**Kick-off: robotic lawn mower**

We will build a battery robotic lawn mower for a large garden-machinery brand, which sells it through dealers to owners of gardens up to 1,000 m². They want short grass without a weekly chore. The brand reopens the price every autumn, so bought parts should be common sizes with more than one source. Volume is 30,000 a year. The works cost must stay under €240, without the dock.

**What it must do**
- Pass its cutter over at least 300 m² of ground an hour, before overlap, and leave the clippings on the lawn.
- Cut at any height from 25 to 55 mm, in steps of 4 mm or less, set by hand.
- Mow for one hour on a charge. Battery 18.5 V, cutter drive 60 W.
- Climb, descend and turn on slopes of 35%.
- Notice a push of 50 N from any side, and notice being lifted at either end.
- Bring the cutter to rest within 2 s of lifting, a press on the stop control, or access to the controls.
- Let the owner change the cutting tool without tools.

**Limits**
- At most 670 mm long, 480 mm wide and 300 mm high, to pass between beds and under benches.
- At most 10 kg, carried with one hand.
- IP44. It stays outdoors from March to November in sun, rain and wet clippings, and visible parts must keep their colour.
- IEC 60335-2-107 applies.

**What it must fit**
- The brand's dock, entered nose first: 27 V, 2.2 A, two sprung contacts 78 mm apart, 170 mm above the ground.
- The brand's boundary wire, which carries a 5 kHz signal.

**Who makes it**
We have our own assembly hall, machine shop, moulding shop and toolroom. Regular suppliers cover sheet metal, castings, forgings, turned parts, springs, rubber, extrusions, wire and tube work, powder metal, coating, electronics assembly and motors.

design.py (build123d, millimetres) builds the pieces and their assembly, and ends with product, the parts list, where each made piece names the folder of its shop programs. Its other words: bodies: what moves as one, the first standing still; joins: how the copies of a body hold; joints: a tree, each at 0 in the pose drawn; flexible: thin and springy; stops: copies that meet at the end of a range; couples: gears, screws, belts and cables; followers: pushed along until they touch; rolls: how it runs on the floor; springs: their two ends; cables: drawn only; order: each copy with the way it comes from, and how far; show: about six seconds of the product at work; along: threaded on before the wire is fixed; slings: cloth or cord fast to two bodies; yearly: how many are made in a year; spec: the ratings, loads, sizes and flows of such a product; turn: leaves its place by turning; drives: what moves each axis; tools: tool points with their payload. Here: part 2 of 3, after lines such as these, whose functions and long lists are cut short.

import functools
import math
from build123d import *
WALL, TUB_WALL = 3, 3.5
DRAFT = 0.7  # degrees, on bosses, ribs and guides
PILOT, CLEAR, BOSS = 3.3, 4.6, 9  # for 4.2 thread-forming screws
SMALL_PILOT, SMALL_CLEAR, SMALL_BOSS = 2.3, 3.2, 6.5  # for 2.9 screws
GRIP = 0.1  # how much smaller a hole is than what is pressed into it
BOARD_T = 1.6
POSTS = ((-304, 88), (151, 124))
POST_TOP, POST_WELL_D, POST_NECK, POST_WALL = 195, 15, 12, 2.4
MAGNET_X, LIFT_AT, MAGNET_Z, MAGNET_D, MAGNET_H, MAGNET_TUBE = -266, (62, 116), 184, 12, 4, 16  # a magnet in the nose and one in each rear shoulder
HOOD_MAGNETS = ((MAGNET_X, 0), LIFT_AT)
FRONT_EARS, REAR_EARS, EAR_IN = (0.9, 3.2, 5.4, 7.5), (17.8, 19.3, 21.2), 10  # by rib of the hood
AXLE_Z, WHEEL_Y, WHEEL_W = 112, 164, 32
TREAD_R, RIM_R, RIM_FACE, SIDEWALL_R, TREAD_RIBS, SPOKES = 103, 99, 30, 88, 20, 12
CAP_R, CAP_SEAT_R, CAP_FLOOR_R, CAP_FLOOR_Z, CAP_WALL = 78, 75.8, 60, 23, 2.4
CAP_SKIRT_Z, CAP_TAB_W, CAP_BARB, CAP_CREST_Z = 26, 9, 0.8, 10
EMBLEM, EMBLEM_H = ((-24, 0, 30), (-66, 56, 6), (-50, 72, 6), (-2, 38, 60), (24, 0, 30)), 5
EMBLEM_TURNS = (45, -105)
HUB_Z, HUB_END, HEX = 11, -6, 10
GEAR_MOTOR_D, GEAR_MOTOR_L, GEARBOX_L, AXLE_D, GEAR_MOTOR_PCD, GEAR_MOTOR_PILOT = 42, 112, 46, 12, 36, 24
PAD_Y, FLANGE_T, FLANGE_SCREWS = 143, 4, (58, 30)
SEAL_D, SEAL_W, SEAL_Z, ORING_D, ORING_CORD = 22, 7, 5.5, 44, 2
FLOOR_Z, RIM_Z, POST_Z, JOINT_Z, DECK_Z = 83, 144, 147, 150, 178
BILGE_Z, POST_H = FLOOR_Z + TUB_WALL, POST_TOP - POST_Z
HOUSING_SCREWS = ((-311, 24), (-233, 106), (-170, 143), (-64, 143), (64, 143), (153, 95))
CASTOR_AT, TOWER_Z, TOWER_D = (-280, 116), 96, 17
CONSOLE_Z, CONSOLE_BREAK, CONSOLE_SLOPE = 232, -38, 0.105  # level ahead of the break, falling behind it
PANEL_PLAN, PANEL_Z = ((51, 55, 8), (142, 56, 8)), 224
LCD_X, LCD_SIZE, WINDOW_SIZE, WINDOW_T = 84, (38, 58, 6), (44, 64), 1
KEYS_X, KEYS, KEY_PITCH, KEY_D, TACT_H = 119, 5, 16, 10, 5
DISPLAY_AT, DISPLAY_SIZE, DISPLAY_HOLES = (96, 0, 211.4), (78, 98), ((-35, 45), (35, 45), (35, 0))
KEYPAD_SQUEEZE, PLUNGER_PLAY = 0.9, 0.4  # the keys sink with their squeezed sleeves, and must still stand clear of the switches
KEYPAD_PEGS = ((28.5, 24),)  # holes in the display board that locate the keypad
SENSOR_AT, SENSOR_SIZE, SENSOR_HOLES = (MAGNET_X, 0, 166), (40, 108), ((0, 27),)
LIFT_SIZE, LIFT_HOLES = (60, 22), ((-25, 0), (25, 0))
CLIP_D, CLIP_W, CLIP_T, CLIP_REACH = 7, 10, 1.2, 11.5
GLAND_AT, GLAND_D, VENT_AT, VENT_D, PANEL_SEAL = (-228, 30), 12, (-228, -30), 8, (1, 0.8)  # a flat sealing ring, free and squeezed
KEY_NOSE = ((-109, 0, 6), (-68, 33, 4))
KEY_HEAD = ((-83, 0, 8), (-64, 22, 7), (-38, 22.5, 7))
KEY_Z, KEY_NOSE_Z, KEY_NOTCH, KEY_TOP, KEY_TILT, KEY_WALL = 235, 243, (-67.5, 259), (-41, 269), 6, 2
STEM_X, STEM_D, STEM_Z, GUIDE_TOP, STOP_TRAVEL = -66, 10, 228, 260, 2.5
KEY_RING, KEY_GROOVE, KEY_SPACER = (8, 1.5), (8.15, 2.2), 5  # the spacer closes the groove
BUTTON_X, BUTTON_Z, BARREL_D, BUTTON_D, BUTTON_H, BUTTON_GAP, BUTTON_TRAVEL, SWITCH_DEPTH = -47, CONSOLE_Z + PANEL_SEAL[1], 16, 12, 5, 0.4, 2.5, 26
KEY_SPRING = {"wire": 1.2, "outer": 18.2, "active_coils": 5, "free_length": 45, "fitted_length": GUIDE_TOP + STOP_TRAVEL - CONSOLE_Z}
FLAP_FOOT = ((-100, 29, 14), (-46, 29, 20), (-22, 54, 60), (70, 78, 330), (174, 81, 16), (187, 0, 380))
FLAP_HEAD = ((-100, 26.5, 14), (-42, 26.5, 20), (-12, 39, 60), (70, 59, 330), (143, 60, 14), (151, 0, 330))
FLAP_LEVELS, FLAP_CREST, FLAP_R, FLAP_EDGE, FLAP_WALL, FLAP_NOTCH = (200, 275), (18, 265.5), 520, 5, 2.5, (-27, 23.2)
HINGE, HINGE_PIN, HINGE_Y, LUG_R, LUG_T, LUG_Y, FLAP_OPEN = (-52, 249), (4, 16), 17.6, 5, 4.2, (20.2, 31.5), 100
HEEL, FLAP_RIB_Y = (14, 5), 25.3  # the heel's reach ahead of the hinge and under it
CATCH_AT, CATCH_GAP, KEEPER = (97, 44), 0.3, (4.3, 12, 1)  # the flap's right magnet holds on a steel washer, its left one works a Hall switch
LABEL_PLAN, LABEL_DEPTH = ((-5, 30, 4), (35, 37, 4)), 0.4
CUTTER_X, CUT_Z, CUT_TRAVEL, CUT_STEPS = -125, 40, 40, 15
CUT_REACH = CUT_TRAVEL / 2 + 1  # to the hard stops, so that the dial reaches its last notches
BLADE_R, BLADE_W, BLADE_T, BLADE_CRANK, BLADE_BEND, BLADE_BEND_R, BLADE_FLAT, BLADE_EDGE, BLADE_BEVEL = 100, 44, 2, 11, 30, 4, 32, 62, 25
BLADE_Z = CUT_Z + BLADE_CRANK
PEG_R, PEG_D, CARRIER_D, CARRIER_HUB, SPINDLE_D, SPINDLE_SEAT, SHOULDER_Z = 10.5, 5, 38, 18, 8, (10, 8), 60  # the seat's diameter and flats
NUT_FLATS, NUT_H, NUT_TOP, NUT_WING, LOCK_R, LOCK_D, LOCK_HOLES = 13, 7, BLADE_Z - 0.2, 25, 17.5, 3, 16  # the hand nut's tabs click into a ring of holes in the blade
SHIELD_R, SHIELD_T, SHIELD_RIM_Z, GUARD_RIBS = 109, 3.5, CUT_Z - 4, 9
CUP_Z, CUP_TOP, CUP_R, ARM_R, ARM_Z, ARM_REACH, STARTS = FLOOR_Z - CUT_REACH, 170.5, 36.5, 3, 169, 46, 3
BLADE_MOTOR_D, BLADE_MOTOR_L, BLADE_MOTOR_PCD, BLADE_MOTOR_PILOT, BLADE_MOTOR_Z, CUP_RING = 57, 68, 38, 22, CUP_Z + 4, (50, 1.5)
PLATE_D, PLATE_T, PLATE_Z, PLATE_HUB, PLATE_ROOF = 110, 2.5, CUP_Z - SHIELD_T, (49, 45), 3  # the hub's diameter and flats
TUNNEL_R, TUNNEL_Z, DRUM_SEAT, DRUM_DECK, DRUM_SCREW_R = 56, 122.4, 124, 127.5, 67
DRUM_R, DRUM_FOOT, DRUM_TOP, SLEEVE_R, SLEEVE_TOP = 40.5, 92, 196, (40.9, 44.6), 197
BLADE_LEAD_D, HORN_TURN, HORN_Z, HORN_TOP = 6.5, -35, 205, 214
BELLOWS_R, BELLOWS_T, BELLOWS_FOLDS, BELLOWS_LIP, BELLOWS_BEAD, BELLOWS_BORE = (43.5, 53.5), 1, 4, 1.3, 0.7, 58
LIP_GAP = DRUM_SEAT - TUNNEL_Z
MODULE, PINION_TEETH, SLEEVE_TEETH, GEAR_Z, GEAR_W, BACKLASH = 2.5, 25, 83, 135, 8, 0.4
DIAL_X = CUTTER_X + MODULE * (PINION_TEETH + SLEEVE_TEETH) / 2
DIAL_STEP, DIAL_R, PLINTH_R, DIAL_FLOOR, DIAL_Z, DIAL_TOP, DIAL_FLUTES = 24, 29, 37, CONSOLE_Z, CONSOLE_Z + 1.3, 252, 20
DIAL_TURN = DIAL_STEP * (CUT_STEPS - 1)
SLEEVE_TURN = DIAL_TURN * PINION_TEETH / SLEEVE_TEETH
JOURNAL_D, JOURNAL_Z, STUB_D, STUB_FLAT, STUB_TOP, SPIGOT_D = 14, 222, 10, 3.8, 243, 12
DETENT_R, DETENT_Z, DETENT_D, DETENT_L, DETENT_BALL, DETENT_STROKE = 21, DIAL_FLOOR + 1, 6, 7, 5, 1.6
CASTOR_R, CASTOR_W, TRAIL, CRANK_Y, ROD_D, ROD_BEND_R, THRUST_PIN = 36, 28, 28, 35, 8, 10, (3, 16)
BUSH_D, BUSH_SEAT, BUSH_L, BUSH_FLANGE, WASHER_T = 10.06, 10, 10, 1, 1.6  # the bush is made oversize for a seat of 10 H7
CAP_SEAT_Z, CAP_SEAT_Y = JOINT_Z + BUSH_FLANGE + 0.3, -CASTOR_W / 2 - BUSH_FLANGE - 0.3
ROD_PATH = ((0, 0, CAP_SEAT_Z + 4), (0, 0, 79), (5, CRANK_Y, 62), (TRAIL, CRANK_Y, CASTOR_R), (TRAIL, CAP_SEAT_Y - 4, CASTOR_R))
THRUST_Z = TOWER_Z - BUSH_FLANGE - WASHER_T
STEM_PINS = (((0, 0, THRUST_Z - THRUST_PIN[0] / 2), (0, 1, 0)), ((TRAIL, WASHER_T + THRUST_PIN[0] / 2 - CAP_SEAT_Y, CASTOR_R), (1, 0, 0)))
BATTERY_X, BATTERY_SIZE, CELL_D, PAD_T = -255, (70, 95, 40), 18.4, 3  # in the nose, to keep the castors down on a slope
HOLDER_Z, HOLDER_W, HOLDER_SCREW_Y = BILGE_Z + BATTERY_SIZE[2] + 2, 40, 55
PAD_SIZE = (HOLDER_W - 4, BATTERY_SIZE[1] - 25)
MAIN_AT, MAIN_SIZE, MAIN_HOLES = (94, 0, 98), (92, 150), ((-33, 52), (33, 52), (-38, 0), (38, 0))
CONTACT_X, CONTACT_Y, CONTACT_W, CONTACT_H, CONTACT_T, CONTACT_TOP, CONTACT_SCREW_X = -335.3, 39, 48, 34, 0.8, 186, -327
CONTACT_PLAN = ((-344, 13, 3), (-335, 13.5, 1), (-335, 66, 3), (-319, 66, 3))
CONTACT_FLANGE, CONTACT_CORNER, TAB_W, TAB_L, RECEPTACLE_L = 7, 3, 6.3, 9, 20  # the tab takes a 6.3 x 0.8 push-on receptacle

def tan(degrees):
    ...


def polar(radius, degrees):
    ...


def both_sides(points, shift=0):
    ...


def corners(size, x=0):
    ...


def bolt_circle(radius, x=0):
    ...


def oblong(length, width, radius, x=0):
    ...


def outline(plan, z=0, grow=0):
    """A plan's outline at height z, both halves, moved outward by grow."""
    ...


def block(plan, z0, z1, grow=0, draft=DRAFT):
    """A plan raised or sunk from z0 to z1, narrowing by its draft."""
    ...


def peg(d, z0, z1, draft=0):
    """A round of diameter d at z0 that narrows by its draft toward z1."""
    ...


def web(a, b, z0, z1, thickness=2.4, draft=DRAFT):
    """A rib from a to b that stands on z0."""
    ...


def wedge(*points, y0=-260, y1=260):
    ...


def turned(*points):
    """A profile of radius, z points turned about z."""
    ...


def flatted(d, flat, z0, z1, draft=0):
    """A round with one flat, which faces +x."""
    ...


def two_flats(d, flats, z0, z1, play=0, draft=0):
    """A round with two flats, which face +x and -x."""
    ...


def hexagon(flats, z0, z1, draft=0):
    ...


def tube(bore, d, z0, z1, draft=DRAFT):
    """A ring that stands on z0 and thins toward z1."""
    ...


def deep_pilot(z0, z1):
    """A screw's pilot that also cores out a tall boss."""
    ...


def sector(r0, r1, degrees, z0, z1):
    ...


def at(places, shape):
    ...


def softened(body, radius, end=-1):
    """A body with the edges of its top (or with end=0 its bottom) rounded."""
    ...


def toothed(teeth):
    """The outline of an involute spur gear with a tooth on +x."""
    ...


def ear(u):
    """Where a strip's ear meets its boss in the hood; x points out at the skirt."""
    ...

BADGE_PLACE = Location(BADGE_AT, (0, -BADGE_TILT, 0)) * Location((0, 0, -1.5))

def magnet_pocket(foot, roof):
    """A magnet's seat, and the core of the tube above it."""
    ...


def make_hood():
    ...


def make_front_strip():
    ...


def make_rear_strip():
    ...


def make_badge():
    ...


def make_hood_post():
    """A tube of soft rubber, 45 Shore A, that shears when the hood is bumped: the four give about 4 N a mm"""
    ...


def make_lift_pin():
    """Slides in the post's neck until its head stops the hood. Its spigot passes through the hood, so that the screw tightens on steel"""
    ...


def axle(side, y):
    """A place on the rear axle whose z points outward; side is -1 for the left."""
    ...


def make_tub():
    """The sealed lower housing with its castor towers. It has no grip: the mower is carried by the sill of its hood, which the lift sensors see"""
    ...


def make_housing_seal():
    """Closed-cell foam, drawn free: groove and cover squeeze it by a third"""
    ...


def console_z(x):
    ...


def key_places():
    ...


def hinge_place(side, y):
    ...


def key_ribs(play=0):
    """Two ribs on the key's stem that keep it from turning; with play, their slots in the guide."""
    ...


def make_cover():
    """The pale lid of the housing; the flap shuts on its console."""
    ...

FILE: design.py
def make_keypad():
    """Five keys on thin webs; each one's sleeve presses on the cover and seals its hole. Each plunger works a tact switch on the display board."""
    ceiling, r = PANEL_Z - WALL - DISPLAY_AT[2] - BOARD_T, KEY_D / 2 - 0.1
    sleeve, plunger = ceiling + KEYPAD_SQUEEZE, TACT_H + KEYPAD_SQUEEZE + PLUNGER_PLAY
    with BuildPart() as keypad:
        add(block(oblong(KEY_PITCH, KEYS * KEY_PITCH + 1, 3, KEYS_X), 0, 1.5, draft=0))
        with Locations(*key_places()):
            add(turned((0, 1), (7.4, 1), (7.2, sleeve), (6.3, sleeve), (6.2, ceiling - 2.1), (r, ceiling - 0.8), (r - 0.1, ceiling + 4.5), (r - 0.9, ceiling + 5), (0, ceiling + 5)))
            add(turned((0, 0), (6.3, 0), (6.2, ceiling - 2.9), (r - 0.5, ceiling - 1.1), (2.6, ceiling - 1.1), (2.5, plunger), (0, plunger)), mode=Mode.SUBTRACT)
        add(at(both_sides(KEYPAD_PEGS, DISPLAY_AT[0]), peg(SMALL_CLEAR - 0.1, 0, -3, 1)))
        add(web((KEYS_X, -KEYS * KEY_PITCH), (KEYS_X, KEYS * KEY_PITCH), 0, 0.5, 1.5, 0), mode=Mode.SUBTRACT)  # lets the air out from under the keys
    return keypad.part


def key_top(depth=0):
    x, z = KEY_TOP
    return wedge(*((x + run, z - depth + run * tan(KEY_TILT)) for run in (-80, 20)), (x + 20, 300), (x - 80, 300))


def key_notch():
    x, z = KEY_NOTCH
    return wedge((x - 0.6, KEY_Z - 2), (x, z), (0, z), (0, KEY_Z - 2))


def key_body(depth=0):
    head = softened(block(KEY_HEAD, KEY_Z - depth, 280, -depth, 2.5) - key_top(depth), 3 - depth)
    return head + softened(block(KEY_NOSE, KEY_Z - depth, KEY_NOSE_Z - depth, -depth, 4), 2.4 - depth)


def make_stop_key():
    seat, foot, end = GUIDE_TOP + STOP_TRAVEL, BUTTON_Z + BUTTON_H + BUTTON_GAP, STEM_Z + KEY_SPACER
    neck, shoulder = KEY_GROOVE[0] / 2, end + KEY_GROOVE[1]
    with BuildPart() as key:
        add(key_body())
        add([key_body(KEY_WALL), key_notch()], mode=Mode.SUBTRACT)
        for a, b in (((STEM_X - 20, 0), (BUTTON_X, 0)), ((STEM_X, -24), (STEM_X, 24))):  # ribs that seat the spring and land on the guide
            add(web(a, b, KEY_TOP[1], seat, 1.8) & key_body(1))
        with Locations((STEM_X, 0)):  # the O-ring travels with the stem, in a groove between its shoulder and the spacer
            add([turned((0, end), (neck, end), (neck, shoulder), (STEM_D / 2 + 0.05, shoulder), (STEM_D / 2 + 0.25, GUIDE_TOP - 6), (STEM_D / 2 + 0.4, seat + 3), (0, seat + 3)), key_ribs()])
            add(peg(PILOT + 0.1, end, seat + 1.5, 0.55), mode=Mode.SUBTRACT)
        with Locations((BUTTON_X, 0)):  # the finger that presses the switch
            add(peg(8, foot, KEY_TOP[1] - 1.8, -DRAFT))
            add(peg(5, foot, KEY_TOP[1] - 3, DRAFT), mode=Mode.SUBTRACT)
    return key.part


def make_key_spring():
    with BuildPart() as spring:
        add(tube(KEY_SPRING["outer"] - 2 * KEY_SPRING["wire"], KEY_SPRING["outer"], 0, KEY_SPRING["fitted_length"], 0))
    return spring.part


def flap_crown(depth=0):
    return Solid.make_sphere(FLAP_R - depth, Plane((FLAP_CREST[0], 0, FLAP_CREST[1] - FLAP_R), x_dir=(0, 0, -1), z_dir=(0, 1, 0)))


def flap_body(depth=0):
    """Leaning sides under a crowned top, depth under the surface."""
    sides = Solid.make_loft([outline(plan, z - depth, -depth) for plan, z in zip((FLAP_FOOT, FLAP_HEAD), FLAP_LEVELS)], ruled=True)
    body = (sides & flap_crown(depth)).solid()
    return body.fillet(FLAP_EDGE - depth, body.faces().filter_by(GeomType.SPHERE).edges())


def flap_foot():
    """The flap's lower edge, from the heel back. The heel is cut away so that the open flap rests past upright."""
    x, z, past = HINGE[0], HINGE[1] - HEEL[1], FLAP_OPEN - 90
    knee = HEEL[1] * tan(past / 2)
    return [(x - HEEL[0], z + (HEEL[0] - knee) * tan(past)), (x - knee, z), (x + 9, z), (x + 12, CONSOLE_Z), (CONSOLE_BREAK, CONSOLE_Z), (260, console_z(260))]


def flap_notch():
    """Room for the stop key and the hinge lugs."""
    x, y = FLAP_NOTCH
    return block(((HINGE[0] - 20, y, 4), (x, y, 4)), CONSOLE_Z - 6, FLAP_CREST[1] + 2, 0.4)


def make_flap():
    x, z = HINGE
    ribs = [web((x, y), (60, y), FLAP_CREST[1], z - HEEL[1], 2.4) & wedge((x, 230), (x + 30, z - HEEL[1] + 0.5), (DIAL_X, FLAP_CREST[1]), (x, FLAP_CREST[1])) for y in (-FLAP_RIB_Y, FLAP_RIB_Y)]
    catches, foot = both_sides([CATCH_AT]), PANEL_Z + CATCH_GAP
    tubes = at(catches, peg(MAGNET_TUBE - 0.6, foot, FLAP_CREST[1], -0.55))
    with BuildPart() as flap:
        add(flap_body())
        add(flap_body(FLAP_WALL) - wedge((-120, 180), (x + 11, 180), (x + 13, 280), (-120, 280)) - ribs - tubes, mode=Mode.SUBTRACT)
        add([pocket & flap_crown(FLAP_WALL) for pocket in at(catches, magnet_pocket(foot, FLAP_CREST[1]))], mode=Mode.SUBTRACT)
        add(block(LABEL_PLAN, FLAP_CREST[1] - 6, FLAP_CREST[1] + 1, draft=-3) - flap_crown(LABEL_DEPTH), mode=Mode.SUBTRACT)  # the recess for the type label
        add(wedge(*flap_foot(), (260, 180), (-120, 180), (-120, 280), (x - 2, 280), (x - 8, z + 9.5), (x - HEEL[0] + 0.3, z + 1)), mode=Mode.SUBTRACT)
        add(flap_notch(), mode=Mode.SUBTRACT)
        with Locations(hinge_place(-1, 0)):
            add(peg(HINGE_PIN[0] + 0.25, -40, 40), mode=Mode.SUBTRACT)
    return flap.part


# ---------------------------------------------------------------- drive wheels and castors


def ring_groove(bore, cord, z, way):
    """Squeezes an O-ring in a face by a quarter."""
    return tube(bore - 0.2, bore + 2.7 * cord, z, z + way * 0.75 * cord, 0)


def make_motor_flange():
    """Carries a gear motor, its O-ring and its shaft seal"""
    with BuildPart() as flange:
        add(block(oblong(FLANGE_SCREWS[0] + 13, 54, 11), 0, FLANGE_T))
        add(peg(SEAL_D + 4.8, FLANGE_T, SEAL_Z + SEAL_W, DRAFT))
        add(peg(GEAR_MOTOR_PILOT + 0.1, 0, 2) + peg(AXLE_D + 2, 2, SEAL_Z, DRAFT) + peg(SEAL_D - GRIP, SEAL_Z, SEAL_Z + SEAL_W), mode=Mode.SUBTRACT)
        chamfer(flange.edges().group_by(Axis.Z)[-1].sort_by(SortBy.LENGTH)[0], 0.5)
        add(ring_groove(ORING_D, ORING_CORD, 0, 1), mode=Mode.SUBTRACT)
        with Locations(*corners(FLANGE_SCREWS), *bolt_circle(GEAR_MOTOR_PCD / 2)):
            add(peg(CLEAR, 0, FLANGE_T), mode=Mode.SUBTRACT)
    return flange.part


def make_rim():
    seat, web_top = CAP_SEAT_R, HUB_Z + TUB_WALL
    back = turned((9, -1), (9.2, HUB_Z), (seat + 3.2, HUB_Z), (seat + 3.5, RIM_FACE - TUB_WALL), (RIM_R - 3.9, RIM_FACE - TUB_WALL), (RIM_R - 3.5, -1))
    spokes = at([Rot(Z=360 * k / SPOKES) for k in range(SPOKES)], web((6, 0), (RIM_R - 2, 0), RIM_FACE, 1, 3))
    with BuildPart() as rim:
        add(turned((0, HUB_END), (8.8, HUB_END), (9, 0), (RIM_R, 0), (RIM_R - 0.35, RIM_FACE), (seat + 0.8, RIM_FACE), (seat + 0.1, RIM_FACE - 1), (seat - 0.1, web_top), (0, web_top)))
        add(back - spokes, mode=Mode.SUBTRACT)
        with PolarLocations(0, SPOKES, start_angle=180 / SPOKES):  # windows for the cover's hooks
            add(web((seat - 5, 0), (seat + 1, 0), web_top + 1, HUB_Z - 1, CAP_TAB_W + 1) & peg(2 * seat - 0.2, web_top, HUB_Z, DRAFT), mode=Mode.SUBTRACT)
        add(hexagon(HEX + 0.1, HUB_END, HUB_Z) + peg(5.3, HUB_Z, web_top), mode=Mode.SUBTRACT)
    return rim.part


def make_tyre():
    """Hard TPE, 90 Shore A. Its cleats stand 9 out of the tread, to bite into the turf"""
    middle = WHEEL_W / 2
    bar = lambda z, less: Wire.make_polygon([(r, side * (3.4 - less - 0.14 * (r - TREAD_R + 1)), z) for r, side in ((TREAD_R - 1, -1), (AXLE_Z - less, -1), (AXLE_Z - less, 1), (TREAD_R - 1, 1))])  # its flanks stay flat
    with BuildPart() as tyre:
        add(turned((RIM_R, 0), (TREAD_R - 0.3, 0), (TREAD_R, middle - 2.2), (TREAD_R + 3, middle - 1.4), (TREAD_R + 3, middle + 1.4), (TREAD_R, middle + 2.2), (TREAD_R - 0.3, WHEEL_W - 1),
                   (TREAD_R - 1.5, WHEEL_W), (SIDEWALL_R + 1, WHEEL_W), (SIDEWALL_R, RIM_FACE), (RIM_R - 0.35, RIM_FACE)))
        with PolarLocations(0, TREAD_RIBS):
            add(Solid.make_loft([bar(0.6, 0.3), bar(middle, 0), bar(WHEEL_W - 1.4, 0.3)], ruled=True))
    return tyre.part


def make_wheel_cover():
    skirt, face, under = CAP_SEAT_R - 0.15, RIM_FACE + CAP_WALL, CAP_FLOOR_Z - CAP_WALL
    hook = ((skirt - 0.3, HUB_Z + 0.2), (skirt + CAP_BARB, CAP_CREST_Z), (skirt - 0.4, CAP_CREST_Z - 2.6), (skirt - 1.9, CAP_CREST_Z - 2.6))  # its 45 degree back lets go when it is prised
    tabs = [web((skirt - 5, 0), (CAP_R + 2, 0), CAP_SKIRT_Z + 1, 0, CAP_TAB_W).rotate(Axis.Z, 90 * k) for k in range(4)]
    dish = turned((0, CAP_FLOOR_Z), (CAP_FLOOR_R, CAP_FLOOR_Z), (CAP_R - 3.5, face), (0, face))
    with BuildPart() as cover:
        add(turned((0, face), (CAP_R - 0.8, face), (CAP_R, face - 1), (CAP_R, RIM_FACE), (skirt + 0.1, RIM_FACE), *hook,
                   (skirt - 2.2, RIM_FACE - 1.6), (skirt - 3.2, RIM_FACE - 1.6), (CAP_FLOOR_R + 0.7, under), (0, under)))
        add(tube(2 * skirt - 6, 2 * CAP_R, CAP_SKIRT_Z, 5, 0) - tabs, mode=Mode.SUBTRACT)
        add(dish - softened(block(EMBLEM, CAP_FLOOR_Z - 1, CAP_FLOOR_Z + EMBLEM_H, 1.5, 25), 1.5), mode=Mode.SUBTRACT)
        add(block(EMBLEM, under, CAP_FLOOR_Z + EMBLEM_H - CAP_WALL, -0.5, 25) & peg(2 * CAP_R - 14, under, WHEEL_W, 10), mode=Mode.SUBTRACT)
    return cover.part


def make_castor_stem():
    """A cranked rod: upright stem above, axle below"""
    with BuildPart() as stem:
        with BuildLine() as path:
            FilletPolyline(*ROD_PATH, radius=ROD_BEND_R)
        with BuildSketch(Plane.XY.offset(ROD_PATH[0][2])):
            Circle(ROD_D / 2)
        sweep(path=path.line)
        chamfer([stem.edges().sort_by(Axis.Z)[-1], stem.edges().sort_by(Axis.Y)[0]], 0.5)
        with Locations(*(Plane(place, z_dir=way) for place, way in STEM_PINS)):
            Cylinder(THRUST_PIN[0] / 2, 2 * ROD_D, mode=Mode.SUBTRACT)
    return stem.part


def make_castor_wheel():
    half, seat = CASTOR_W / 2, CASTOR_W / 2 - BUSH_L + BUSH_FLANGE
    with BuildPart() as wheel:
        with BuildSketch(Plane.XZ):
            with BuildLine():
                Polyline((CASTOR_R - 2, half), (CASTOR_R - 4, half), (CASTOR_R - 4.3, 1.6), (8.4, 1.6), (8.1, half), (BUSH_SEAT / 2 + 0.3, half), (BUSH_SEAT / 2, half - 3.5), (BUSH_SEAT / 2, seat), (ROD_D / 2 + 0.6, seat), (ROD_D / 2 + 0.5, 0), (CASTOR_R, 0))
                TangentArc((CASTOR_R, 0), (CASTOR_R - 2, half), tangent=(-tan(1), 1))
            make_face()
        revolve(axis=Axis.Z)
        mirror(about=Plane.XY)
    return wheel.part


# ---------------------------------------------------------------- cutting unit, about the blade's axis


def arm_places():
    return [Rot(Z=(k + 0.5) * 360 / STARTS) for k in range(STARTS)]


def cup_d(z, play=0):
    return 2 * (CUP_R + play - (CUP_TOP - z) * tan(DRAFT))


def make_motor_cup():
    """Holds the blade motor; its arms ride on the sleeve's ramps, in the drum's slots."""
    with BuildPart() as cup:
        add(peg(cup_d(CUP_TOP), CUP_TOP, CUP_Z, DRAFT))
        with BuildSketch(Plane.YZ.offset(CUP_R - 2), mode=Mode.PRIVATE) as arm:
            with Locations((0, ARM_Z)):
                Circle(ARM_R)
                Rectangle(2 * ARM_R, ARM_R, align=(Align.CENTER, Align.MIN))
            with Locations((0, CUP_TOP)):
                Rectangle(4 * ARM_R, ARM_R, align=(Align.CENTER, Align.MIN), mode=Mode.SUBTRACT)
        add(at(arm_places(), Solid.extrude(Plane.YZ.offset(CUP_R - 2) * arm.sketch_local.face(), (ARM_REACH - CUP_R + 2, 0, 0))))
        add(peg(cup_d(CUP_TOP, -WALL), CUP_TOP, BLADE_MOTOR_Z, DRAFT) + two_flats(*PLATE_HUB, CUP_Z, BLADE_MOTOR_Z, 0.2, DRAFT), mode=Mode.SUBTRACT)
        add(peg(CUP_RING[0] + 2.7 * CUP_RING[1], BLADE_MOTOR_Z, BLADE_MOTOR_Z - 0.75 * CUP_RING[1]), mode=Mode.SUBTRACT)  # the motor squeezes its O-ring here by a quarter
    return cup.part


def make_motor_plate():
    """Screwed metal to metal on the blade motor, it leads the motor's heat into the blade's draught and holds cup and shield on its hub."""
    under, roof, screws = PLATE_Z - PLATE_T, BLADE_MOTOR_Z - PLATE_ROOF, bolt_circle(BLADE_MOTOR_PCD / 2)
    with BuildPart() as plate:
        add([peg(PLATE_D, under, PLATE_Z, 3), two_flats(*PLATE_HUB, PLATE_Z, BLADE_MOTOR_Z, 0, 1.5)])
        add(web((PLATE_D / 2 - 0.7, 0), (PLATE_D, 0), under, PLATE_Z, 40, -1), mode=Mode.SUBTRACT)  # a flat for the gate
        add([peg(CARRIER_D + 3, under, roof, 3.5), *at(screws, peg(8.2, under, roof, 3.5))], mode=Mode.SUBTRACT)
        add([peg(BLADE_MOTOR_PILOT + 0.1, BLADE_MOTOR_Z, roof, -3), *at(screws, peg(CLEAR - 0.2, BLADE_MOTOR_Z, roof, -3))], mode=Mode.SUBTRACT)
    return plate.part


def make_guide_drum():
    reach = DIAL_X - CUTTER_X
    with BuildPart() as drum:
        add([peg(2 * DRUM_R, DRUM_DECK, DRUM_TOP, DRAFT), peg(2 * DRUM_R, DRUM_SEAT, DRUM_FOOT, DRAFT), peg(2 * TUNNEL_R + 12, DRUM_SEAT, DRUM_DECK, DRAFT)])
        with Locations(*bolt_circle(DRUM_SCREW_R)):
            add(peg(BOSS + 7, DRUM_SEAT, DRUM_DECK, DRAFT))
            add(peg(CLEAR, DRUM_SEAT, DRUM_DECK), mode=Mode.SUBTRACT)
        add(block(((DRUM_R, 26, 2), (reach + 14, 12, 11)), DRUM_SEAT, DRUM_DECK))
        for side in (-1, 1):
            add(web((TUNNEL_R + 8, side * 18), (reach + 4, side * 9.5), DRUM_SEAT, DRUM_SEAT - 12, WALL))
        with Locations((reach, 0)):
            add(peg(SPIGOT_D, DRUM_DECK, GEAR_Z + GEAR_W + 2, DRAFT))
            chamfer(drum.edges(Select.LAST).sort_by(Axis.Z)[-1], 0.5)
            add(peg(SPIGOT_D - 5, DRUM_SEAT, GEAR_Z + GEAR_W - 0.5, DRAFT), mode=Mode.SUBTRACT)
        horn = web((0, 0), (DRUM_R + 2, 0), DRUM_TOP, HORN_TOP, 18) - web((0, 0), (DRUM_R + 3, 0), HORN_Z, HORN_TOP, BLADE_LEAD_D - 0.3, -DRAFT)
        add(horn.rotate(Axis.Z, HORN_TURN) & peg(2 * DRUM_R, DRUM_DECK, HORN_TOP, DRAFT))  # grips the motor's lead and carries it over the sleeve
        add(peg(cup_d(HORN_TOP, 0.45), HORN_TOP, DRUM_FOOT, DRAFT), mode=Mode.SUBTRACT)
        add(at(arm_places(), web((CUP_R - 4, 0), (ARM_REACH, 0), ARM_Z - ARM_R - CUT_REACH, DRUM_TOP, 2 * ARM_R + 0.4, -DRAFT)), mode=Mode.SUBTRACT)
    return drum.part


def ramp():
    """The room over one helical ramp."""
    rise = CUT_TRAVEL / SLEEVE_TURN
    rest = ARM_Z - ARM_R * math.hypot(1, math.degrees(rise) / SLEEVE_R[0]) - 0.02
    sections = []
    for k in range(-6, 7):
        turn = k * (SLEEVE_TURN / 2 + 4.8) / 6
        z = rest + rise * turn
        lean = k / 6 * (SLEEVE_TOP + 2 - z) * tan(DRAFT)
        sections.append(Wire.make_polygon([(CUP_R, 0, z), (ARM_REACH + 2, 0, z), (ARM_REACH + 2, lean, SLEEVE_TOP + 2), (CUP_R, lean, SLEEVE_TOP + 2)]).rotate(Axis.Z, turn))
    return Solid.make_loft(sections)


def gear_wheel(teeth, hub_d):
    """Toothed rim under a web, hollow from below."""
    root = MODULE * (teeth - 2.5)
    return Solid.extrude(toothed(teeth).moved(Location((0, 0, GEAR_Z))), (0, 0, GEAR_W)) - tube(hub_d, root - 2 * WALL, GEAR_Z, GEAR_Z + GEAR_W - WALL)

def make_height_sleeve():
    """Three ramps on half a gear, which leaves the battery's way free."""
    inner, outer = SLEEVE_R
    with BuildPart() as sleeve:
        add(gear_wheel(SLEEVE_TEETH, inner + outer))
        add(web((-6, 0), (-120, 0), GEAR_Z, GEAR_Z + GEAR_W, 240), mode=Mode.SUBTRACT)
        add([peg(2 * outer, GEAR_Z + GEAR_W, end, DRAFT) for end in (SLEEVE_TOP, DRUM_DECK)])
        add(peg(2 * inner, DRUM_DECK, SLEEVE_TOP, DRAFT), mode=Mode.SUBTRACT)
        add(at(arm_places(), ramp()), mode=Mode.SUBTRACT)
        with PolarLocations(72, 3, start_angle=-60, angular_range=180):
            add(peg(36, GEAR_Z, GEAR_Z + GEAR_W), mode=Mode.SUBTRACT)
        with PolarLocations(0, 4, start_angle=-90, angular_range=240):
            add(web((outer - 1, 0), (MODULE * (SLEEVE_TEETH - 4) / 2, 0), GEAR_Z + GEAR_W - 1, GEAR_Z + 0.5))
    return sleeve.part


def make_dial_pinion():
    """Pinion and hollow dial shaft in one."""
    shaft_d = SPIGOT_D + 6.4
    with BuildPart() as pinion:
        add(gear_wheel(PINION_TEETH, shaft_d))
        add([peg(shaft_d, GEAR_Z, DRUM_DECK, DRAFT), peg(shaft_d, GEAR_Z + GEAR_W, JOURNAL_Z, DRAFT), peg(JOURNAL_D + 0.2, JOURNAL_Z, DIAL_Z, DRAFT), flatted(STUB_D, STUB_FLAT, DIAL_Z, STUB_TOP, DRAFT)])
        add(peg(SPIGOT_D + 0.3, DRUM_DECK, JOURNAL_Z - WALL, DRAFT) + peg(JOURNAL_D - 6, JOURNAL_Z - WALL, DIAL_Z - 3.5, DRAFT), mode=Mode.SUBTRACT)
        add(peg(PILOT, DIAL_Z - 1.3, STUB_TOP), mode=Mode.SUBTRACT)
    return pinion.part


def make_height_dial():
    under, seat = DIAL_TOP - WALL, STUB_TOP + WALL
    apex = DETENT_Z + DETENT_STROKE + DETENT_BALL / 2 * (math.sqrt(2) - 1)
    with BuildPart() as dial:
        add(softened(peg(2 * DIAL_R, DIAL_Z, DIAL_TOP, 1), 1.5))
        with PolarLocations(DIAL_R + 1.8, DIAL_FLUTES, start_angle=180 / DIAL_FLUTES):
            add(peg(5, DIAL_Z, DIAL_TOP, -1), mode=Mode.SUBTRACT)
        add(tube(STUB_D + 6, 2 * DETENT_R - WALL, DIAL_Z, under), mode=Mode.SUBTRACT)
        add(tube(2 * DETENT_R + WALL, 2 * DIAL_R - 6, DIAL_Z, under), mode=Mode.SUBTRACT)
        add(sector(DIAL_R - 2, DIAL_R + 4, (360 - DIAL_TURN) / 2, DIAL_Z, DIAL_Z + 3))
        add(flatted(STUB_D + 0.1, STUB_FLAT + 0.05, DIAL_Z, STUB_TOP, DRAFT) + peg(CLEAR, STUB_TOP, seat) + peg(BOSS + 0.5, seat, DIAL_TOP, -DRAFT), mode=Mode.SUBTRACT)
        with PolarLocations(0, CUT_STEPS, start_angle=180):
            add(wedge((-3, apex - 3), (0, apex), (3, apex - 3), y0=DETENT_R - 2, y1=DETENT_R + 2).rotate(Axis.Z, -90), mode=Mode.SUBTRACT)
            add(web((DIAL_R - 10, 0), (DIAL_R - 3.5, 0), DIAL_TOP - 0.5, DIAL_TOP, 1, 0), mode=Mode.SUBTRACT)
    return dial.part


def bellows_folds():
    low, high, steps = CUP_Z - BELLOWS_LIP / 2, TUNNEL_Z + BELLOWS_LIP / 2, 2 * BELLOWS_FOLDS + 1
    return [(BELLOWS_R[k % 2], low + k * (high - low) / steps + land) for k in range(steps + 1) for land in ((-0.4, 0.4) if 0 < k < steps else (0,))]


def make_bellows():
    """Soft rubber, 40 Shore A. A bead on each lip is squeezed by a fifth: the upper between tunnel and drum, the lower between cup and shield."""
    folds = bellows_folds()
    low, high = folds[0][1], folds[-1][1]
    half = BELLOWS_T / 2 * math.dist(*folds[:2]) / (folds[1][1] - low)
    with BuildPart() as bellows:
        add(turned(*((r + half, z) for r, z in folds), *((r - half, z) for r, z in folds[::-1])))
        add(tube(BELLOWS_BORE, 2 * (BELLOWS_R[0] + half), low - BELLOWS_LIP / 2, low + BELLOWS_LIP / 2, 0))
        add(tube(2 * (BELLOWS_R[1] - half), 2 * (TUNNEL_R + WALL), high - BELLOWS_LIP / 2, high + BELLOWS_LIP / 2, 0))
        for r, z, way in ((BELLOWS_BORE / 2 + 2.5, CUP_Z - BELLOWS_LIP, -1), (TUNNEL_R + WALL / 2, TUNNEL_Z + BELLOWS_LIP, 1)):
            add(turned((r - 1.2, z), (r + 1.2, z), (r + 0.7, z + way * BELLOWS_BEAD), (r - 0.7, z + way * BELLOWS_BEAD)))
    return bellows.part


def make_blade_shield():
    """Its skirt and ribs reach 4 below the cutting edge."""
    under, recess = PLATE_Z, (BELLOWS_BORE - 1, 2 * BELLOWS_R[0] + 7)
    with BuildPart() as shield:
        add(softened(peg(2 * SHIELD_R, SHIELD_RIM_Z, CUP_Z, 2), 5))
        with PolarLocations(0, GUARD_RIBS, start_angle=-48, angular_range=96, endpoint=True):
            add(web((SHIELD_R - 2, 0), (SHIELD_R + 16, 0), SHIELD_RIM_Z, CUP_Z - 6, 3.4, 1.5))
        add(softened(peg(2 * (SHIELD_R - SHIELD_T), SHIELD_RIM_Z, under, 2), 1.5), mode=Mode.SUBTRACT)
        add(tube(*recess, CUP_Z - LIP_GAP, CUP_Z, 0), mode=Mode.SUBTRACT)
        add(two_flats(*PLATE_HUB, under, CUP_Z, 0.3, DRAFT), mode=Mode.SUBTRACT)
    return shield.part


def make_blade_carrier():
    """Two flats of the spindle drive it, and its two pegs the blade."""
    face, hub = BLADE_Z + BLADE_T, CARRIER_HUB / 2
    with BuildPart() as carrier:
        add(turned((0, face), (CARRIER_D / 2, face), (CARRIER_D / 2, face + 3), (hub + 0.5, face + 3), (hub, face + 3.5), (hub, SHOULDER_Z), (0, SHOULDER_Z)))
        add(at([(-PEG_R, 0), (PEG_R, 0)], peg(PEG_D, face, BLADE_Z + 0.3, 5)))
        add(two_flats(*SPINDLE_SEAT, face, SHOULDER_Z, 0.1), mode=Mode.SUBTRACT)
    return carrier.part


def lock_holes():
    return [polar(LOCK_R, 360 * k / LOCK_HOLES) for k in range(LOCK_HOLES)]


def blade_bevels():
    """The four cutting edges, each as its start and end; the steel lies to the left."""
    near, far, y = BLADE_EDGE, BLADE_R + 2, BLADE_W / 2
    return [((near, -y), (far, -y)), ((far, y), (near, y)), ((-far, -y), (-near, -y)), ((-near, y), (-far, y))]


def make_blade():
    """A cranked bar, sharpened for both directions."""
    foot = BLADE_FLAT + BLADE_CRANK / tan(BLADE_BEND)
    with BuildPart() as blade:
        with BuildSketch(Plane.XZ):
            with BuildLine():
                FilletPolyline(*((x, z + BLADE_T / 2) for x, z in ((-BLADE_R - 1, 0), (-foot, 0), (-BLADE_FLAT, BLADE_CRANK), (BLADE_FLAT, BLADE_CRANK), (foot, 0), (BLADE_R + 1, 0))), radius=BLADE_BEND_R + BLADE_T / 2)
                offset(amount=BLADE_T / 2)
            make_face()
        extrude(amount=BLADE_W / 2, both=True)
        Cylinder(BLADE_R, 4 * BLADE_CRANK, mode=Mode.INTERSECT)
        Cylinder(SPINDLE_D / 2 + 0.1, 4 * BLADE_CRANK, mode=Mode.SUBTRACT)
        with Locations((-PEG_R, 0), (PEG_R, 0)):
            Cylinder(PEG_D / 2 + 0.1, 4 * BLADE_CRANK, mode=Mode.SUBTRACT)
        with Locations(*lock_holes()):
            Cylinder(LOCK_D / 2, 4 * BLADE_CRANK, mode=Mode.SUBTRACT)
        for (x0, y), (x1, _) in blade_bevels():
            land = Face(Wire.make_polygon([(x0, y, 0), (x0, y - math.copysign(2 * BLADE_T / tan(BLADE_BEVEL), y), 2 * BLADE_T), (x0, y, 2 * BLADE_T)]))
            add(Solid.extrude(land, (x1 - x0, 0, 0)), mode=Mode.SUBTRACT)
    return blade.part


def make_nut_insert(bore=True):
    """A hexagon with a groove that holds the plastic."""
    top = BLADE_Z
    return bought(hexagon(NUT_FLATS, top - NUT_H, top), less=[tube(NUT_FLATS - 2, 2 * NUT_FLATS, top - 4.5, top - 2.5, 0), *[peg(SPINDLE_D, top - NUT_H, top)] * bore])


def make_hand_nut():
    """A wing knob moulded round a steel insert, which bears on the blade. The pips of two spring tabs lock it; pulled down, they let it go."""
    top, pip = NUT_TOP, 5 * 360 / LOCK_HOLES
    under = top - 2.5
    tab = Solid.revolve(Face(Wire.make_polygon([(LOCK_R + dr, 0, z) for dr, z in ((-2.5, top), (2.5, top), (2.5, under), (-2.5, under))])), pip + 20, Axis.Z)
    catch = peg(LOCK_D - 0.3, top, top + 1.4, 3) & wedge((-2, top), (1.6, top), (-0.6, top + 1.4), (-2, top + 1.4))  # its ramp clicks on as the nut is tightened
    lock = [tab, web(polar(LOCK_R, pip + 12), polar(NUT_WING, pip + 12), top, under, 4), catch.moved(Location(polar(LOCK_R, pip), (0, 0, pip + 90)))]
    with BuildPart() as knob:
        add([peg(20, top, BLADE_Z - NUT_H, 2), web((-NUT_WING, 0), (NUT_WING, 0), top, CUT_Z + 1, 4.4, 2) - peg(NUT_FLATS + 3, BLADE_Z - NUT_H, CUT_Z, -10)])
        with PolarLocations(0, 2):
            add(lock)
        add(make_nut_insert(bore=False), mode=Mode.SUBTRACT)
    return knob.part


# ---------------------------------------------------------------- electrics


def make_battery_holder():
    """A ribbed bridge that presses the pack into its cradle"""
    end = HOLDER_SCREW_Y + 7
    with BuildPart() as holder:
        add(block(oblong(HOLDER_W, 2 * end, 3), HOLDER_Z, HOLDER_Z + WALL))
        add([web((x, 3 - end), (x, end - 3), HOLDER_Z + 1, HOLDER_Z + 10) for x in (1.5 - HOLDER_W / 2, -7.5, 7.5, HOLDER_W / 2 - 1.5)])
        add(at(both_sides([(0, HOLDER_SCREW_Y)]), peg(CLEAR, HOLDER_Z, HOLDER_Z + WALL)), mode=Mode.SUBTRACT)
    return holder.part


def make_battery_pad():
    with BuildPart() as pad:
        with BuildSketch():
            RectangleRounded(*PAD_SIZE, 4)
        extrude(amount=PAD_T)
    return pad.part


def bare_board(size, holes):
    with BuildPart() as board:
        with BuildSketch():
            Rectangle(*size)
            with Locations(*both_sides(holes)):
                Circle(SMALL_CLEAR / 2, mode=Mode.SUBTRACT)
        extrude(amount=BOARD_T)
    return board.part


def make_main_board():
    return bare_board(MAIN_SIZE, MAIN_HOLES)


def make_sensor_board():
    return bare_board(SENSOR_SIZE, SENSOR_HOLES)


def make_lift_board():
    return bare_board(LIFT_SIZE, LIFT_HOLES)


def make_display_board():
    return bare_board(DISPLAY_SIZE, DISPLAY_HOLES + KEYPAD_PEGS)


def make_contact_holder():
    """The dark block between the charging plates."""
    bosses = both_sides([(CONTACT_SCREW_X, CONTACT_Y)])
    with BuildPart() as holder:
        add(block(CONTACT_PLAN, POST_Z, CONTACT_TOP))
        add(block(CONTACT_PLAN, POST_Z, CONTACT_TOP - WALL, -2.4), mode=Mode.SUBTRACT)
        with Locations(*bosses):
            add([peg(BOSS - 1, POST_Z, CONTACT_TOP - 1, -DRAFT), web((-6.5, 0), (6.5, 0), CONTACT_TOP - 1, POST_Z, WALL)])
            add([deep_pilot(end, (POST_Z + CONTACT_TOP) / 2 + way) for end, way in ((POST_Z, -1), (CONTACT_TOP, 1))], mode=Mode.SUBTRACT)
    return holder.part


def make_charging_plate():
    """An angle: the bright face hangs from a flange on the holder, which ends in a tab for its lead."""
    face = CONTACT_X - CONTACT_SCREW_X
    with BuildPart() as plate:
        with BuildSketch(Plane.XZ) as angle:
            Polygon((CONTACT_FLANGE, 0), (CONTACT_FLANGE, CONTACT_T), (face - CONTACT_T, CONTACT_T), (face - CONTACT_T, -CONTACT_H), (face, -CONTACT_H), (face, 0), align=None)
            fillet(angle.vertices().sort_by_distance((face - CONTACT_T, CONTACT_T))[0], 2 * CONTACT_T)
            fillet(angle.vertices().sort_by_distance((face, 0))[0], CONTACT_T)
        extrude(amount=CONTACT_W / 2, both=True)
        chamfer(plate.edges().filter_by(Axis.X).group_by(Axis.Z)[0], CONTACT_CORNER)
        add(web((CONTACT_FLANGE, 0), (CONTACT_FLANGE + TAB_L, 0), 0, CONTACT_T, TAB_W, 0))
        add(peg(CLEAR, 0, CONTACT_T), mode=Mode.SUBTRACT)
    return plate.part


# ---------------------------------------------------------------- bought units


def bought(*shapes, less=()):
    with BuildPart() as unit:
        add(list(shapes))
        if less:
            add(list(less), mode=Mode.SUBTRACT)
    return unit.part


def make_gear_motor():
    """Gearbox, motor and encoder cap; its face lies on z = 0."""
    r = GEAR_MOTOR_D / 2
    case = turned((0, 2), (GEAR_MOTOR_PILOT / 2, 2), (GEAR_MOTOR_PILOT / 2, 0), (r, 0), (r, -GEARBOX_L), (r - 1.5, -GEARBOX_L), (r - 1.5, 12 - GEAR_MOTOR_L), (r - 4, 12 - GEAR_MOTOR_L), (r - 4, -GEAR_MOTOR_L), (0, -GEAR_MOTOR_L))
    return bought(case, less=[peg(AXLE_D + 0.06, 2, -20), *at(bolt_circle(GEAR_MOTOR_PCD / 2), peg(4, 0, -10))])


AXLE_END = WHEEL_Y + HUB_Z - PAD_Y


def make_gear_motor_shaft():
    return bought(peg(AXLE_D, -19.9, AXLE_END + HUB_END - HUB_Z - 1), hexagon(HEX, AXLE_END + HUB_END - HUB_Z - 1, AXLE_END), less=[peg(5, AXLE_END, AXLE_END - 12)])


def make_blade_motor():
    r = BLADE_MOTOR_D / 2
    case = turned((0, -WALL), (BLADE_MOTOR_PILOT / 2, -WALL), (BLADE_MOTOR_PILOT / 2, 0), (r, 0), (r, BLADE_MOTOR_L - 2), (r - 2, BLADE_MOTOR_L), (0, BLADE_MOTOR_L))
    return bought(case, less=[peg(AXLE_D + 0.06, -WALL, 50), *at(bolt_circle(BLADE_MOTOR_PCD / 2), peg(4, 0, 8))])


def make_blade_motor_shaft():
    seat = BLADE_Z + BLADE_T + 0.3
    return bought(peg(AXLE_D, SHOULDER_Z, BLADE_MOTOR_Z + 49.9), two_flats(*SPINDLE_SEAT, seat, SHOULDER_Z), peg(SPINDLE_D, CUT_Z, seat))


def make_battery():
    long, wide, high = BATTERY_SIZE
    with BuildPart() as pack:
        Box(long, wide, high, align=(Align.CENTER, Align.CENTER, Align.MIN))
        fillet(pack.edges().filter_by(Axis.X), CELL_D / 2)
    return pack.part


def make_lcd():
    return bought(block(oblong(*LCD_SIZE[:2], 1), 0, LCD_SIZE[2], draft=0))


def make_stop_switch():
    barrel = turned((0, -SWITCH_DEPTH), (7, -SWITCH_DEPTH), (7, -15), (BARREL_D / 2, -15), (BARREL_D / 2, 0), (9, 0), (9, 1.2), (8.2, 2), (0, 2))
    return bought(barrel, *(web((x, -1.4), (x, 1.4), -SWITCH_DEPTH, -SWITCH_DEPTH - 7, 0.5, 0) for x in (-4.5, -1.5, 1.5, 4.5)), less=[peg(BUTTON_D + 0.1, 2, -3 - BUTTON_TRAVEL)])


def make_stop_button():
    return bought(peg(BUTTON_D, -3, BUTTON_H))


def make_detent_body():
    return bought(peg(DETENT_D, 0, -DETENT_L), peg(DETENT_D + 0.5, 0, DIAL_FLOOR - DETENT_Z), less=[peg(DETENT_BALL + 0.1, -0.2, 0.8 - DETENT_L), peg(DETENT_BALL - 0.14, 0, -0.2)])


def make_detent_ball():
    return bought(Solid.make_sphere(DETENT_BALL / 2).moved(Location((0, 0, DETENT_STROKE - DETENT_BALL / 2))))


def make_shaft_seal():
    return bought(turned((AXLE_D / 2, 1), (AXLE_D / 2 + 0.6, 0), (AXLE_D / 2 + 2, 0), (AXLE_D / 2 + 2, SEAL_W - 1.5), (SEAL_D / 2 - 1.3, SEAL_W - 1.5), (SEAL_D / 2 - 1.3, 0), (SEAL_D / 2, 0), (SEAL_D / 2, SEAL_W),
                         (AXLE_D / 2 + 0.6, SEAL_W), (AXLE_D / 2 + 0.6, 3), (AXLE_D / 2, 2)))


def make_o_ring(bore, cord):
    return bought(Solid.make_torus((bore + cord) / 2, cord / 2))


def make_bush():
    """Its bore is drawn as it is after pressing in."""
    return bought(peg(15, 0, BUSH_FLANGE), peg(BUSH_D, 0, BUSH_FLANGE - BUSH_L), less=[peg(ROD_D + 0.08, BUSH_FLANGE, -BUSH_L)])


def make_axle_cap():
    """A domed cap over a toothed spring washer."""
    return bought(turned(((ROD_D - GRIP) / 2, 0), (8, 0), (8, 2.2), (6, 4.6), (3, 5.9), (0, 6.3), (0, 5.9), (2.9, 5.5), (5.8, 4.3), (7.6, 2.1), (7.6, 0.4), (5, 0.4), ((ROD_D - GRIP) / 2, 1.4)))


def make_spring_pin():
    d, length = THRUST_PIN
    return bought(tube(d - 1.2, d, -length / 2, length / 2, 0), less=[web((0, 0), (d, 0), -length, length, 0.4, 0)])


def make_washer(bore, d, thickness):
    return bought(tube(bore, d, 0, thickness, 0))


def make_pin(d, length):
    return bought(peg(d, 0, length))


def make_nut(d, flats, high):
    return bought(hexagon(flats, 0, high), less=[peg(d, 0, high)])


def make_tapping_screw(d, length, head_d, head_h):
    body = turned((0, -length), (0.1 * d, -length), (d / 2, 0.8 * d - length), (d / 2, 0), (head_d / 2, 0), (head_d / 2, 0.55 * head_h), (0.33 * head_d, head_h), (0, head_h))
    return bought(body, less=[hexagon(0.62 * d, head_h, 0.4 * head_h)])


def make_washer_head_screw():
    return bought(make_tapping_screw(4.2, 13, 8, 3.9), tube(4, 11, 0, 1, 0))


def make_cap_screw(d, length):
    body = turned((0, -length), (0.38 * d, -length), (d / 2, 0.12 * d - length), (d / 2, 0), (0.875 * d, 0), (0.875 * d, 0.9 * d), (0.79 * d, d), (0, d))
    return bought(body, less=[hexagon(0.75 * d, d, 0.45 * d)])


def make_button_screw(d, length):
    head_d, head_h = 1.9 * d, 0.55 * d
    body = turned((0, -length), (0.38 * d, -length), (d / 2, 0.12 * d - length), (d / 2, 0), (head_d / 2, 0), (head_d / 2, 0.15 * head_h), (0.4 * head_d, 0.6 * head_h), (0.22 * head_d, head_h), (0, head_h))
    return bought(body, less=[hexagon(0.5 * d + 0.5, head_h, 0.35 * head_h)])


def make_ring_terminal(hole, d):
    barrel = tube(1.8, 3.3, d / 2 + 2, d / 2 + 11, 0).moved(Location((0, 0, 1.65), (0, 90, 0)))
    return bought(peg(d, 0, 0.75), web((0, 0), (d / 2 + 3, 0), 0, 0.75, 2.8, 0), barrel, less=[peg(hole, 0, 0.75)])


def make_receptacle():
    """In its insulating sleeve; it grips the tab."""
    mouth = CONTACT_FLANGE + 1
    return bought(web((mouth, 0), (mouth + RECEPTACLE_L, 0), -1.1, CONTACT_T + 1.1, TAB_W + 1.6, 0), less=[web((mouth, 0), (mouth + TAB_L, 0), 0.02, CONTACT_T - 0.02, TAB_W, 0)])


def make_lead_clip():
    """A P-clip, closed. The leads run along y."""
    middle, end = CLIP_D / 2 + CLIP_T, CLIP_REACH + CLIP_W / 2
    loop = lambda d: peg(d, -CLIP_W / 2, CLIP_W / 2).moved(Location((0, 0, middle), (90, 0, 0)))
    return bought(loop(2 * middle), web((0, 0), (end, 0), 0, 2 * CLIP_T, CLIP_W, 0), less=[loop(CLIP_D), *at([(CLIP_REACH, 0)], peg(4.4, 0, 2 * CLIP_T))])


def make_gland():
    """Its seal has a hole for each charging lead."""
    return bought(peg(GLAND_D, 0, -8), hexagon(15, 0, 4), peg(GLAND_D, 4, 7), hexagon(15, 7, 15), peg(14.6, 15, 20, 15), less=at(both_sides([(0, 1.5)]), peg(2, -8, 20)))


def make_vent():
    r = VENT_D / 2 + 0.2
    return bought(turned((2, -WALL - 3), (r - 0.8, -WALL - 3), (r + 0.6, -WALL - 0.6), (r + 0.6, -WALL), (r, -WALL), (r, 0), (7, 0), (7, 3), (5.5, 4.5), (0, 4.5), (0, 2), (2, 2)))


# ---------------------------------------------------------------- assembly

SIDES = (-1, 1)
CUTTER, DIAL, UPSIDE_DOWN = Location((CUTTER_X, 0, 0)), Location((DIAL_X, 0, 0)), Rot(X=180)
CASTORS = [Location((*place, 0)) for place in both_sides([CASTOR_AT])]
CASTOR_HUBS = [castor * Location((TRAIL, 0, CASTOR_R), (90, 0, 0)) for castor in CASTORS]
CONTACTS = both_sides([(CONTACT_SCREW_X, CONTACT_Y)])


def on(points, z, turn=Location()):
    return [Location((*point, z)) * turn for point in points]


def ears(us, z=0):
    """Places under the strip's ears on both sides, screw heads down."""
    return [Location((p.X, side * p.Y, p.Z + z)) * UPSIDE_DOWN for p in (ear(u).position for u in us) for side in SIDES]


if __name__ == "__main__":
    screw, small_screw = make_tapping_screw(4.2, 13, 8, 3.5), make_tapping_screw(2.9, 9.5, 5.5, 2.4)
    m3, m4, m5 = make_button_screw(3, 10), make_button_screw(4, 12), make_button_screw(5, 12)
    post, lift_pin, plate, bush, axle_cap = make_hood_post(), make_lift_pin(), make_charging_plate(), make_bush(), make_axle_cap()
    flange, gear_motor, gear_shaft, shaft_seal, flange_ring = make_motor_flange(), make_gear_motor(), make_gear_motor_shaft(), make_shaft_seal(), make_o_ring(ORING_D, ORING_CORD)
    rim, tyre, wheel_cover, washer, wave_washer = make_rim(), make_tyre(), make_wheel_cover(), make_washer(5.3, 10, 1), make_washer(5.3, 10, 0.5)
    stem, castor_wheel, castor_washer, thrust_pin = make_castor_stem(), make_castor_wheel(), make_washer(8.4, 16, WASHER_T), make_spring_pin()
    hinge_pin, receptacle, rain_tag, rain_nut = make_pin(*HINGE_PIN), make_receptacle(), make_ring_terminal(3.2, 5.7), make_nut(3, 5.5, 2.4)
    motor_washer, rain_seal, wide_screw, cap_screw = make_washer(4.3, 9, 0.8), make_washer(3, 6, PANEL_SEAL[0]), make_washer_head_screw(), make_cap_screw(4, 10)
    magnet, lift_board, clip = make_pin(MAGNET_D, MAGNET_H), make_lift_board(), make_lead_clip()
    assembly = Compound(children=[
        Location() * make_tub(),  # Tub-1
        Location() * make_housing_seal(),  # Housing seal-1
        Location() * make_cover(),  # Cover-1
        *[place * wide_screw for place in on(both_sides(HOUSING_SCREWS), JOINT_Z + WALL)],  # Housing screw
        Location((*GLAND_AT, DECK_Z + PANEL_SEAL[1])) * make_gland(),  # Gland-1
        Location((*GLAND_AT, DECK_Z - 0.1)) * make_washer(GLAND_D, 15.5, PANEL_SEAL[0]),  # Gland seal-1
        Location((*GLAND_AT, DECK_Z - WALL)) * UPSIDE_DOWN * make_nut(GLAND_D, 15, 2.8),  # Gland nut-1
        Location((*VENT_AT, DECK_Z)) * make_vent(),  # Vent-1

        Location() * make_hood(),  # Hood-1
        Location() * make_front_strip(),  # Front strip-1
        Location() * make_rear_strip(),  # Rear strip-1
        *[place * screw for place in ears(FRONT_EARS + REAR_EARS, -WALL)],  # Strip screw
        BADGE_PLACE * make_badge(),  # Badge-1
        *[place * magnet for place in on(both_sides(HOOD_MAGNETS), MAGNET_Z)],  # Hood magnet
        *[place * post for place in on(both_sides(POSTS), POST_Z)],  # Hood post
        *[place * lift_pin for place in on(both_sides(POSTS), POST_TOP)],  # Lift pin
        *[place * washer for place in on(both_sides(POSTS), POST_TOP + WALL)],  # Hood washer
        *[place * wave_washer for place in on(both_sides(POSTS), POST_TOP + WALL + 1)],  # Hood spring washer
        *[place * m5 for place in on(both_sides(POSTS), POST_TOP + WALL + 1.5)],  # Hood screw

        *[axle(side, PAD_Y) * flange for side in SIDES],  # Motor flange
        *[axle(side, PAD_Y) * gear_motor for side in SIDES],  # Gear motor
        *[axle(side, PAD_Y) * gear_shaft for side in SIDES],  # Gear motor shaft
        *[axle(side, PAD_Y + SEAL_Z) * shaft_seal for side in SIDES],  # Shaft seal
        *[axle(side, PAD_Y + 0.375 * ORING_CORD) * flange_ring for side in SIDES],  # Flange ring
        *[axle(side, PAD_Y) * place * motor_washer for side in SIDES for place in on(bolt_circle(GEAR_MOTOR_PCD / 2), FLANGE_T)],  # Sealing washer
        *[axle(side, PAD_Y) * place * m4 for side in SIDES for place in on(bolt_circle(GEAR_MOTOR_PCD / 2), FLANGE_T + 0.8)],  # Gear motor screw, thread lock
        *[axle(side, PAD_Y) * place * screw for side in SIDES for place in on(corners(FLANGE_SCREWS), FLANGE_T)],  # Flange screw
        *[axle(side, WHEEL_Y) * rim for side in SIDES],  # Rim
        *[axle(side, WHEEL_Y) * tyre for side in SIDES],  # Tyre
        *[axle(side, WHEEL_Y + HUB_Z + TUB_WALL) * washer for side in SIDES],  # Wheel washer
        *[axle(side, WHEEL_Y + HUB_Z + TUB_WALL + 1) * m5 for side in SIDES],  # Wheel screw, thread lock
        *[axle(side, WHEEL_Y) * Rot(Z=turn) * wheel_cover for side, turn in zip(SIDES, EMBLEM_TURNS)],  # Wheel cover

        *[castor * place * bush for castor in CASTORS for place in (Pos(Z=JOINT_Z), Pos(Z=TOWER_Z) * UPSIDE_DOWN)],  # Stem bush
        *[castor * stem for castor in CASTORS],  # Castor stem
        *[castor * Pos(Z=THRUST_Z) * castor_washer for castor in CASTORS],  # Thrust washer
        *[castor * Plane(place, z_dir=way).location * thrust_pin for place, way in STEM_PINS for castor in CASTORS],  # Thrust pin
        *[castor * Pos(Z=CAP_SEAT_Z) * axle_cap for castor in CASTORS],  # Stem cap
        *[hub * castor_wheel for hub in CASTOR_HUBS],  # Castor wheel
        *[hub * turn * Pos(Z=CASTOR_W / 2) * bush for hub in CASTOR_HUBS for turn in (Location(), UPSIDE_DOWN)],  # Wheel bush
        *[hub * Pos(Z=CAP_SEAT_Y - WASHER_T) * castor_washer for hub in CASTOR_HUBS],  # Axle washer
        *[hub * Pos(Z=-CAP_SEAT_Y) * axle_cap for hub in CASTOR_HUBS],  # Axle cap

        CUTTER * make_bellows(),  # Bellows-1
        CUTTER * make_guide_drum(),  # Guide drum-1
        *[place * screw for place in on(bolt_circle(DRUM_SCREW_R, CUTTER_X), DRUM_DECK)],  # Drum screw
        CUTTER * make_height_sleeve(),  # Height sleeve-1
        CUTTER * make_motor_cup(),  # Motor cup-1
        CUTTER * Pos(Z=BLADE_MOTOR_Z - 0.375 * CUP_RING[1]) * make_o_ring(*CUP_RING),  # Cup ring-1
        CUTTER * Pos(Z=BLADE_MOTOR_Z) * make_blade_motor(),  # Blade motor-1
        CUTTER * make_blade_motor_shaft(),  # Blade motor shaft-1
        CUTTER * make_blade_shield(),  # Blade shield-1
        CUTTER * make_motor_plate(),  # Motor plate-1
        *[place * cap_screw for place in on(bolt_circle(BLADE_MOTOR_PCD / 2, CUTTER_X), BLADE_MOTOR_Z - PLATE_ROOF, UPSIDE_DOWN)],  # Blade motor screw, thread lock
        CUTTER * make_blade_carrier(),  # Blade carrier-1
        CUTTER * Pos(Z=CUT_Z) * make_blade(),  # Blade-1
        CUTTER * make_hand_nut(),  # Hand nut-1
        CUTTER * make_nut_insert(),  # Nut insert-1
        DIAL * make_dial_pinion(),  # Dial pinion-1
        DIAL * Pos(Z=DIAL_Z - 1.4) * make_o_ring(JOURNAL_D, 1.5),  # Dial ring-1
        DIAL * make_height_dial(),  # Height dial-1
        DIAL * Pos(Z=STUB_TOP + WALL) * screw,  # Dial screw-1
        Location((DIAL_X - DETENT_R, 0, DETENT_Z)) * make_detent_body(),  # Detent body-1
        Location((DIAL_X - DETENT_R, 0, DETENT_Z)) * make_detent_ball(),  # Detent ball-1

        Location() * make_flap(),  # Flap-1
        *[hinge_place(side, HINGE_Y) * hinge_pin for side in SIDES],  # Hinge pin
        *[place * magnet for place in on(both_sides([CATCH_AT]), PANEL_Z + CATCH_GAP)],  # Flap magnet
        Location((*CATCH_AT, PANEL_Z - KEEPER[2])) * make_washer(*KEEPER),  # Flap keeper-1
        Location() * make_stop_key(),  # Stop key-1
        Location((STEM_X, 0, CONSOLE_Z)) * make_key_spring(),  # Key spring-1
        Location((STEM_X, 0, STEM_Z + KEY_SPACER + KEY_GROOVE[1] / 2)) * make_o_ring(*KEY_RING),  # Key ring-1
        Location((STEM_X, 0, STEM_Z)) * make_washer(5.3, STEM_D, KEY_SPACER),  # Key spacer-1
        Location((STEM_X, 0, STEM_Z)) * UPSIDE_DOWN * make_washer(5.3, 15, 1.2),  # Key washer-1
        Location((STEM_X, 0, STEM_Z - 1.2)) * UPSIDE_DOWN * make_tapping_screw(4.2, 16, 8, 3.5),  # Key screw-1
        Location((BUTTON_X, 0, BUTTON_Z)) * make_stop_switch(),  # Stop switch-1
        Location((BUTTON_X, 0, BUTTON_Z)) * make_stop_button(),  # Stop button-1
        Location((BUTTON_X, 0, CONSOLE_Z - 0.1)) * make_washer(BARREL_D, 19, PANEL_SEAL[0]),  # Switch seal-1
        Location((BUTTON_X, 0, CONSOLE_Z - WALL)) * UPSIDE_DOWN * make_nut(BARREL_D, 18, 3),  # Switch nut-1

        Location((BATTERY_X, 0, BILGE_Z)) * make_battery(),  # Battery-1
        Location((BATTERY_X, 0, HOLDER_Z - 1 - PAD_T / 2)) * make_battery_pad(),  # Battery pad-1
        Location((BATTERY_X, 0, 0)) * make_battery_holder(),  # Battery holder-1
        *[place * screw for place in on(both_sides([(BATTERY_X, HOLDER_SCREW_Y)]), HOLDER_Z + WALL)],  # Holder screw
        Location(MAIN_AT) * make_main_board(),  # Main board-1
        *[place * small_screw for place in on(both_sides(MAIN_HOLES, MAIN_AT[0]), MAIN_AT[2] + BOARD_T)],  # Main board screw
        Location(SENSOR_AT) * make_sensor_board(),  # Sensor board-1
        *[place * small_screw for place in on(both_sides(SENSOR_HOLES, SENSOR_AT[0]), SENSOR_AT[2], UPSIDE_DOWN)],  # Sensor board screw
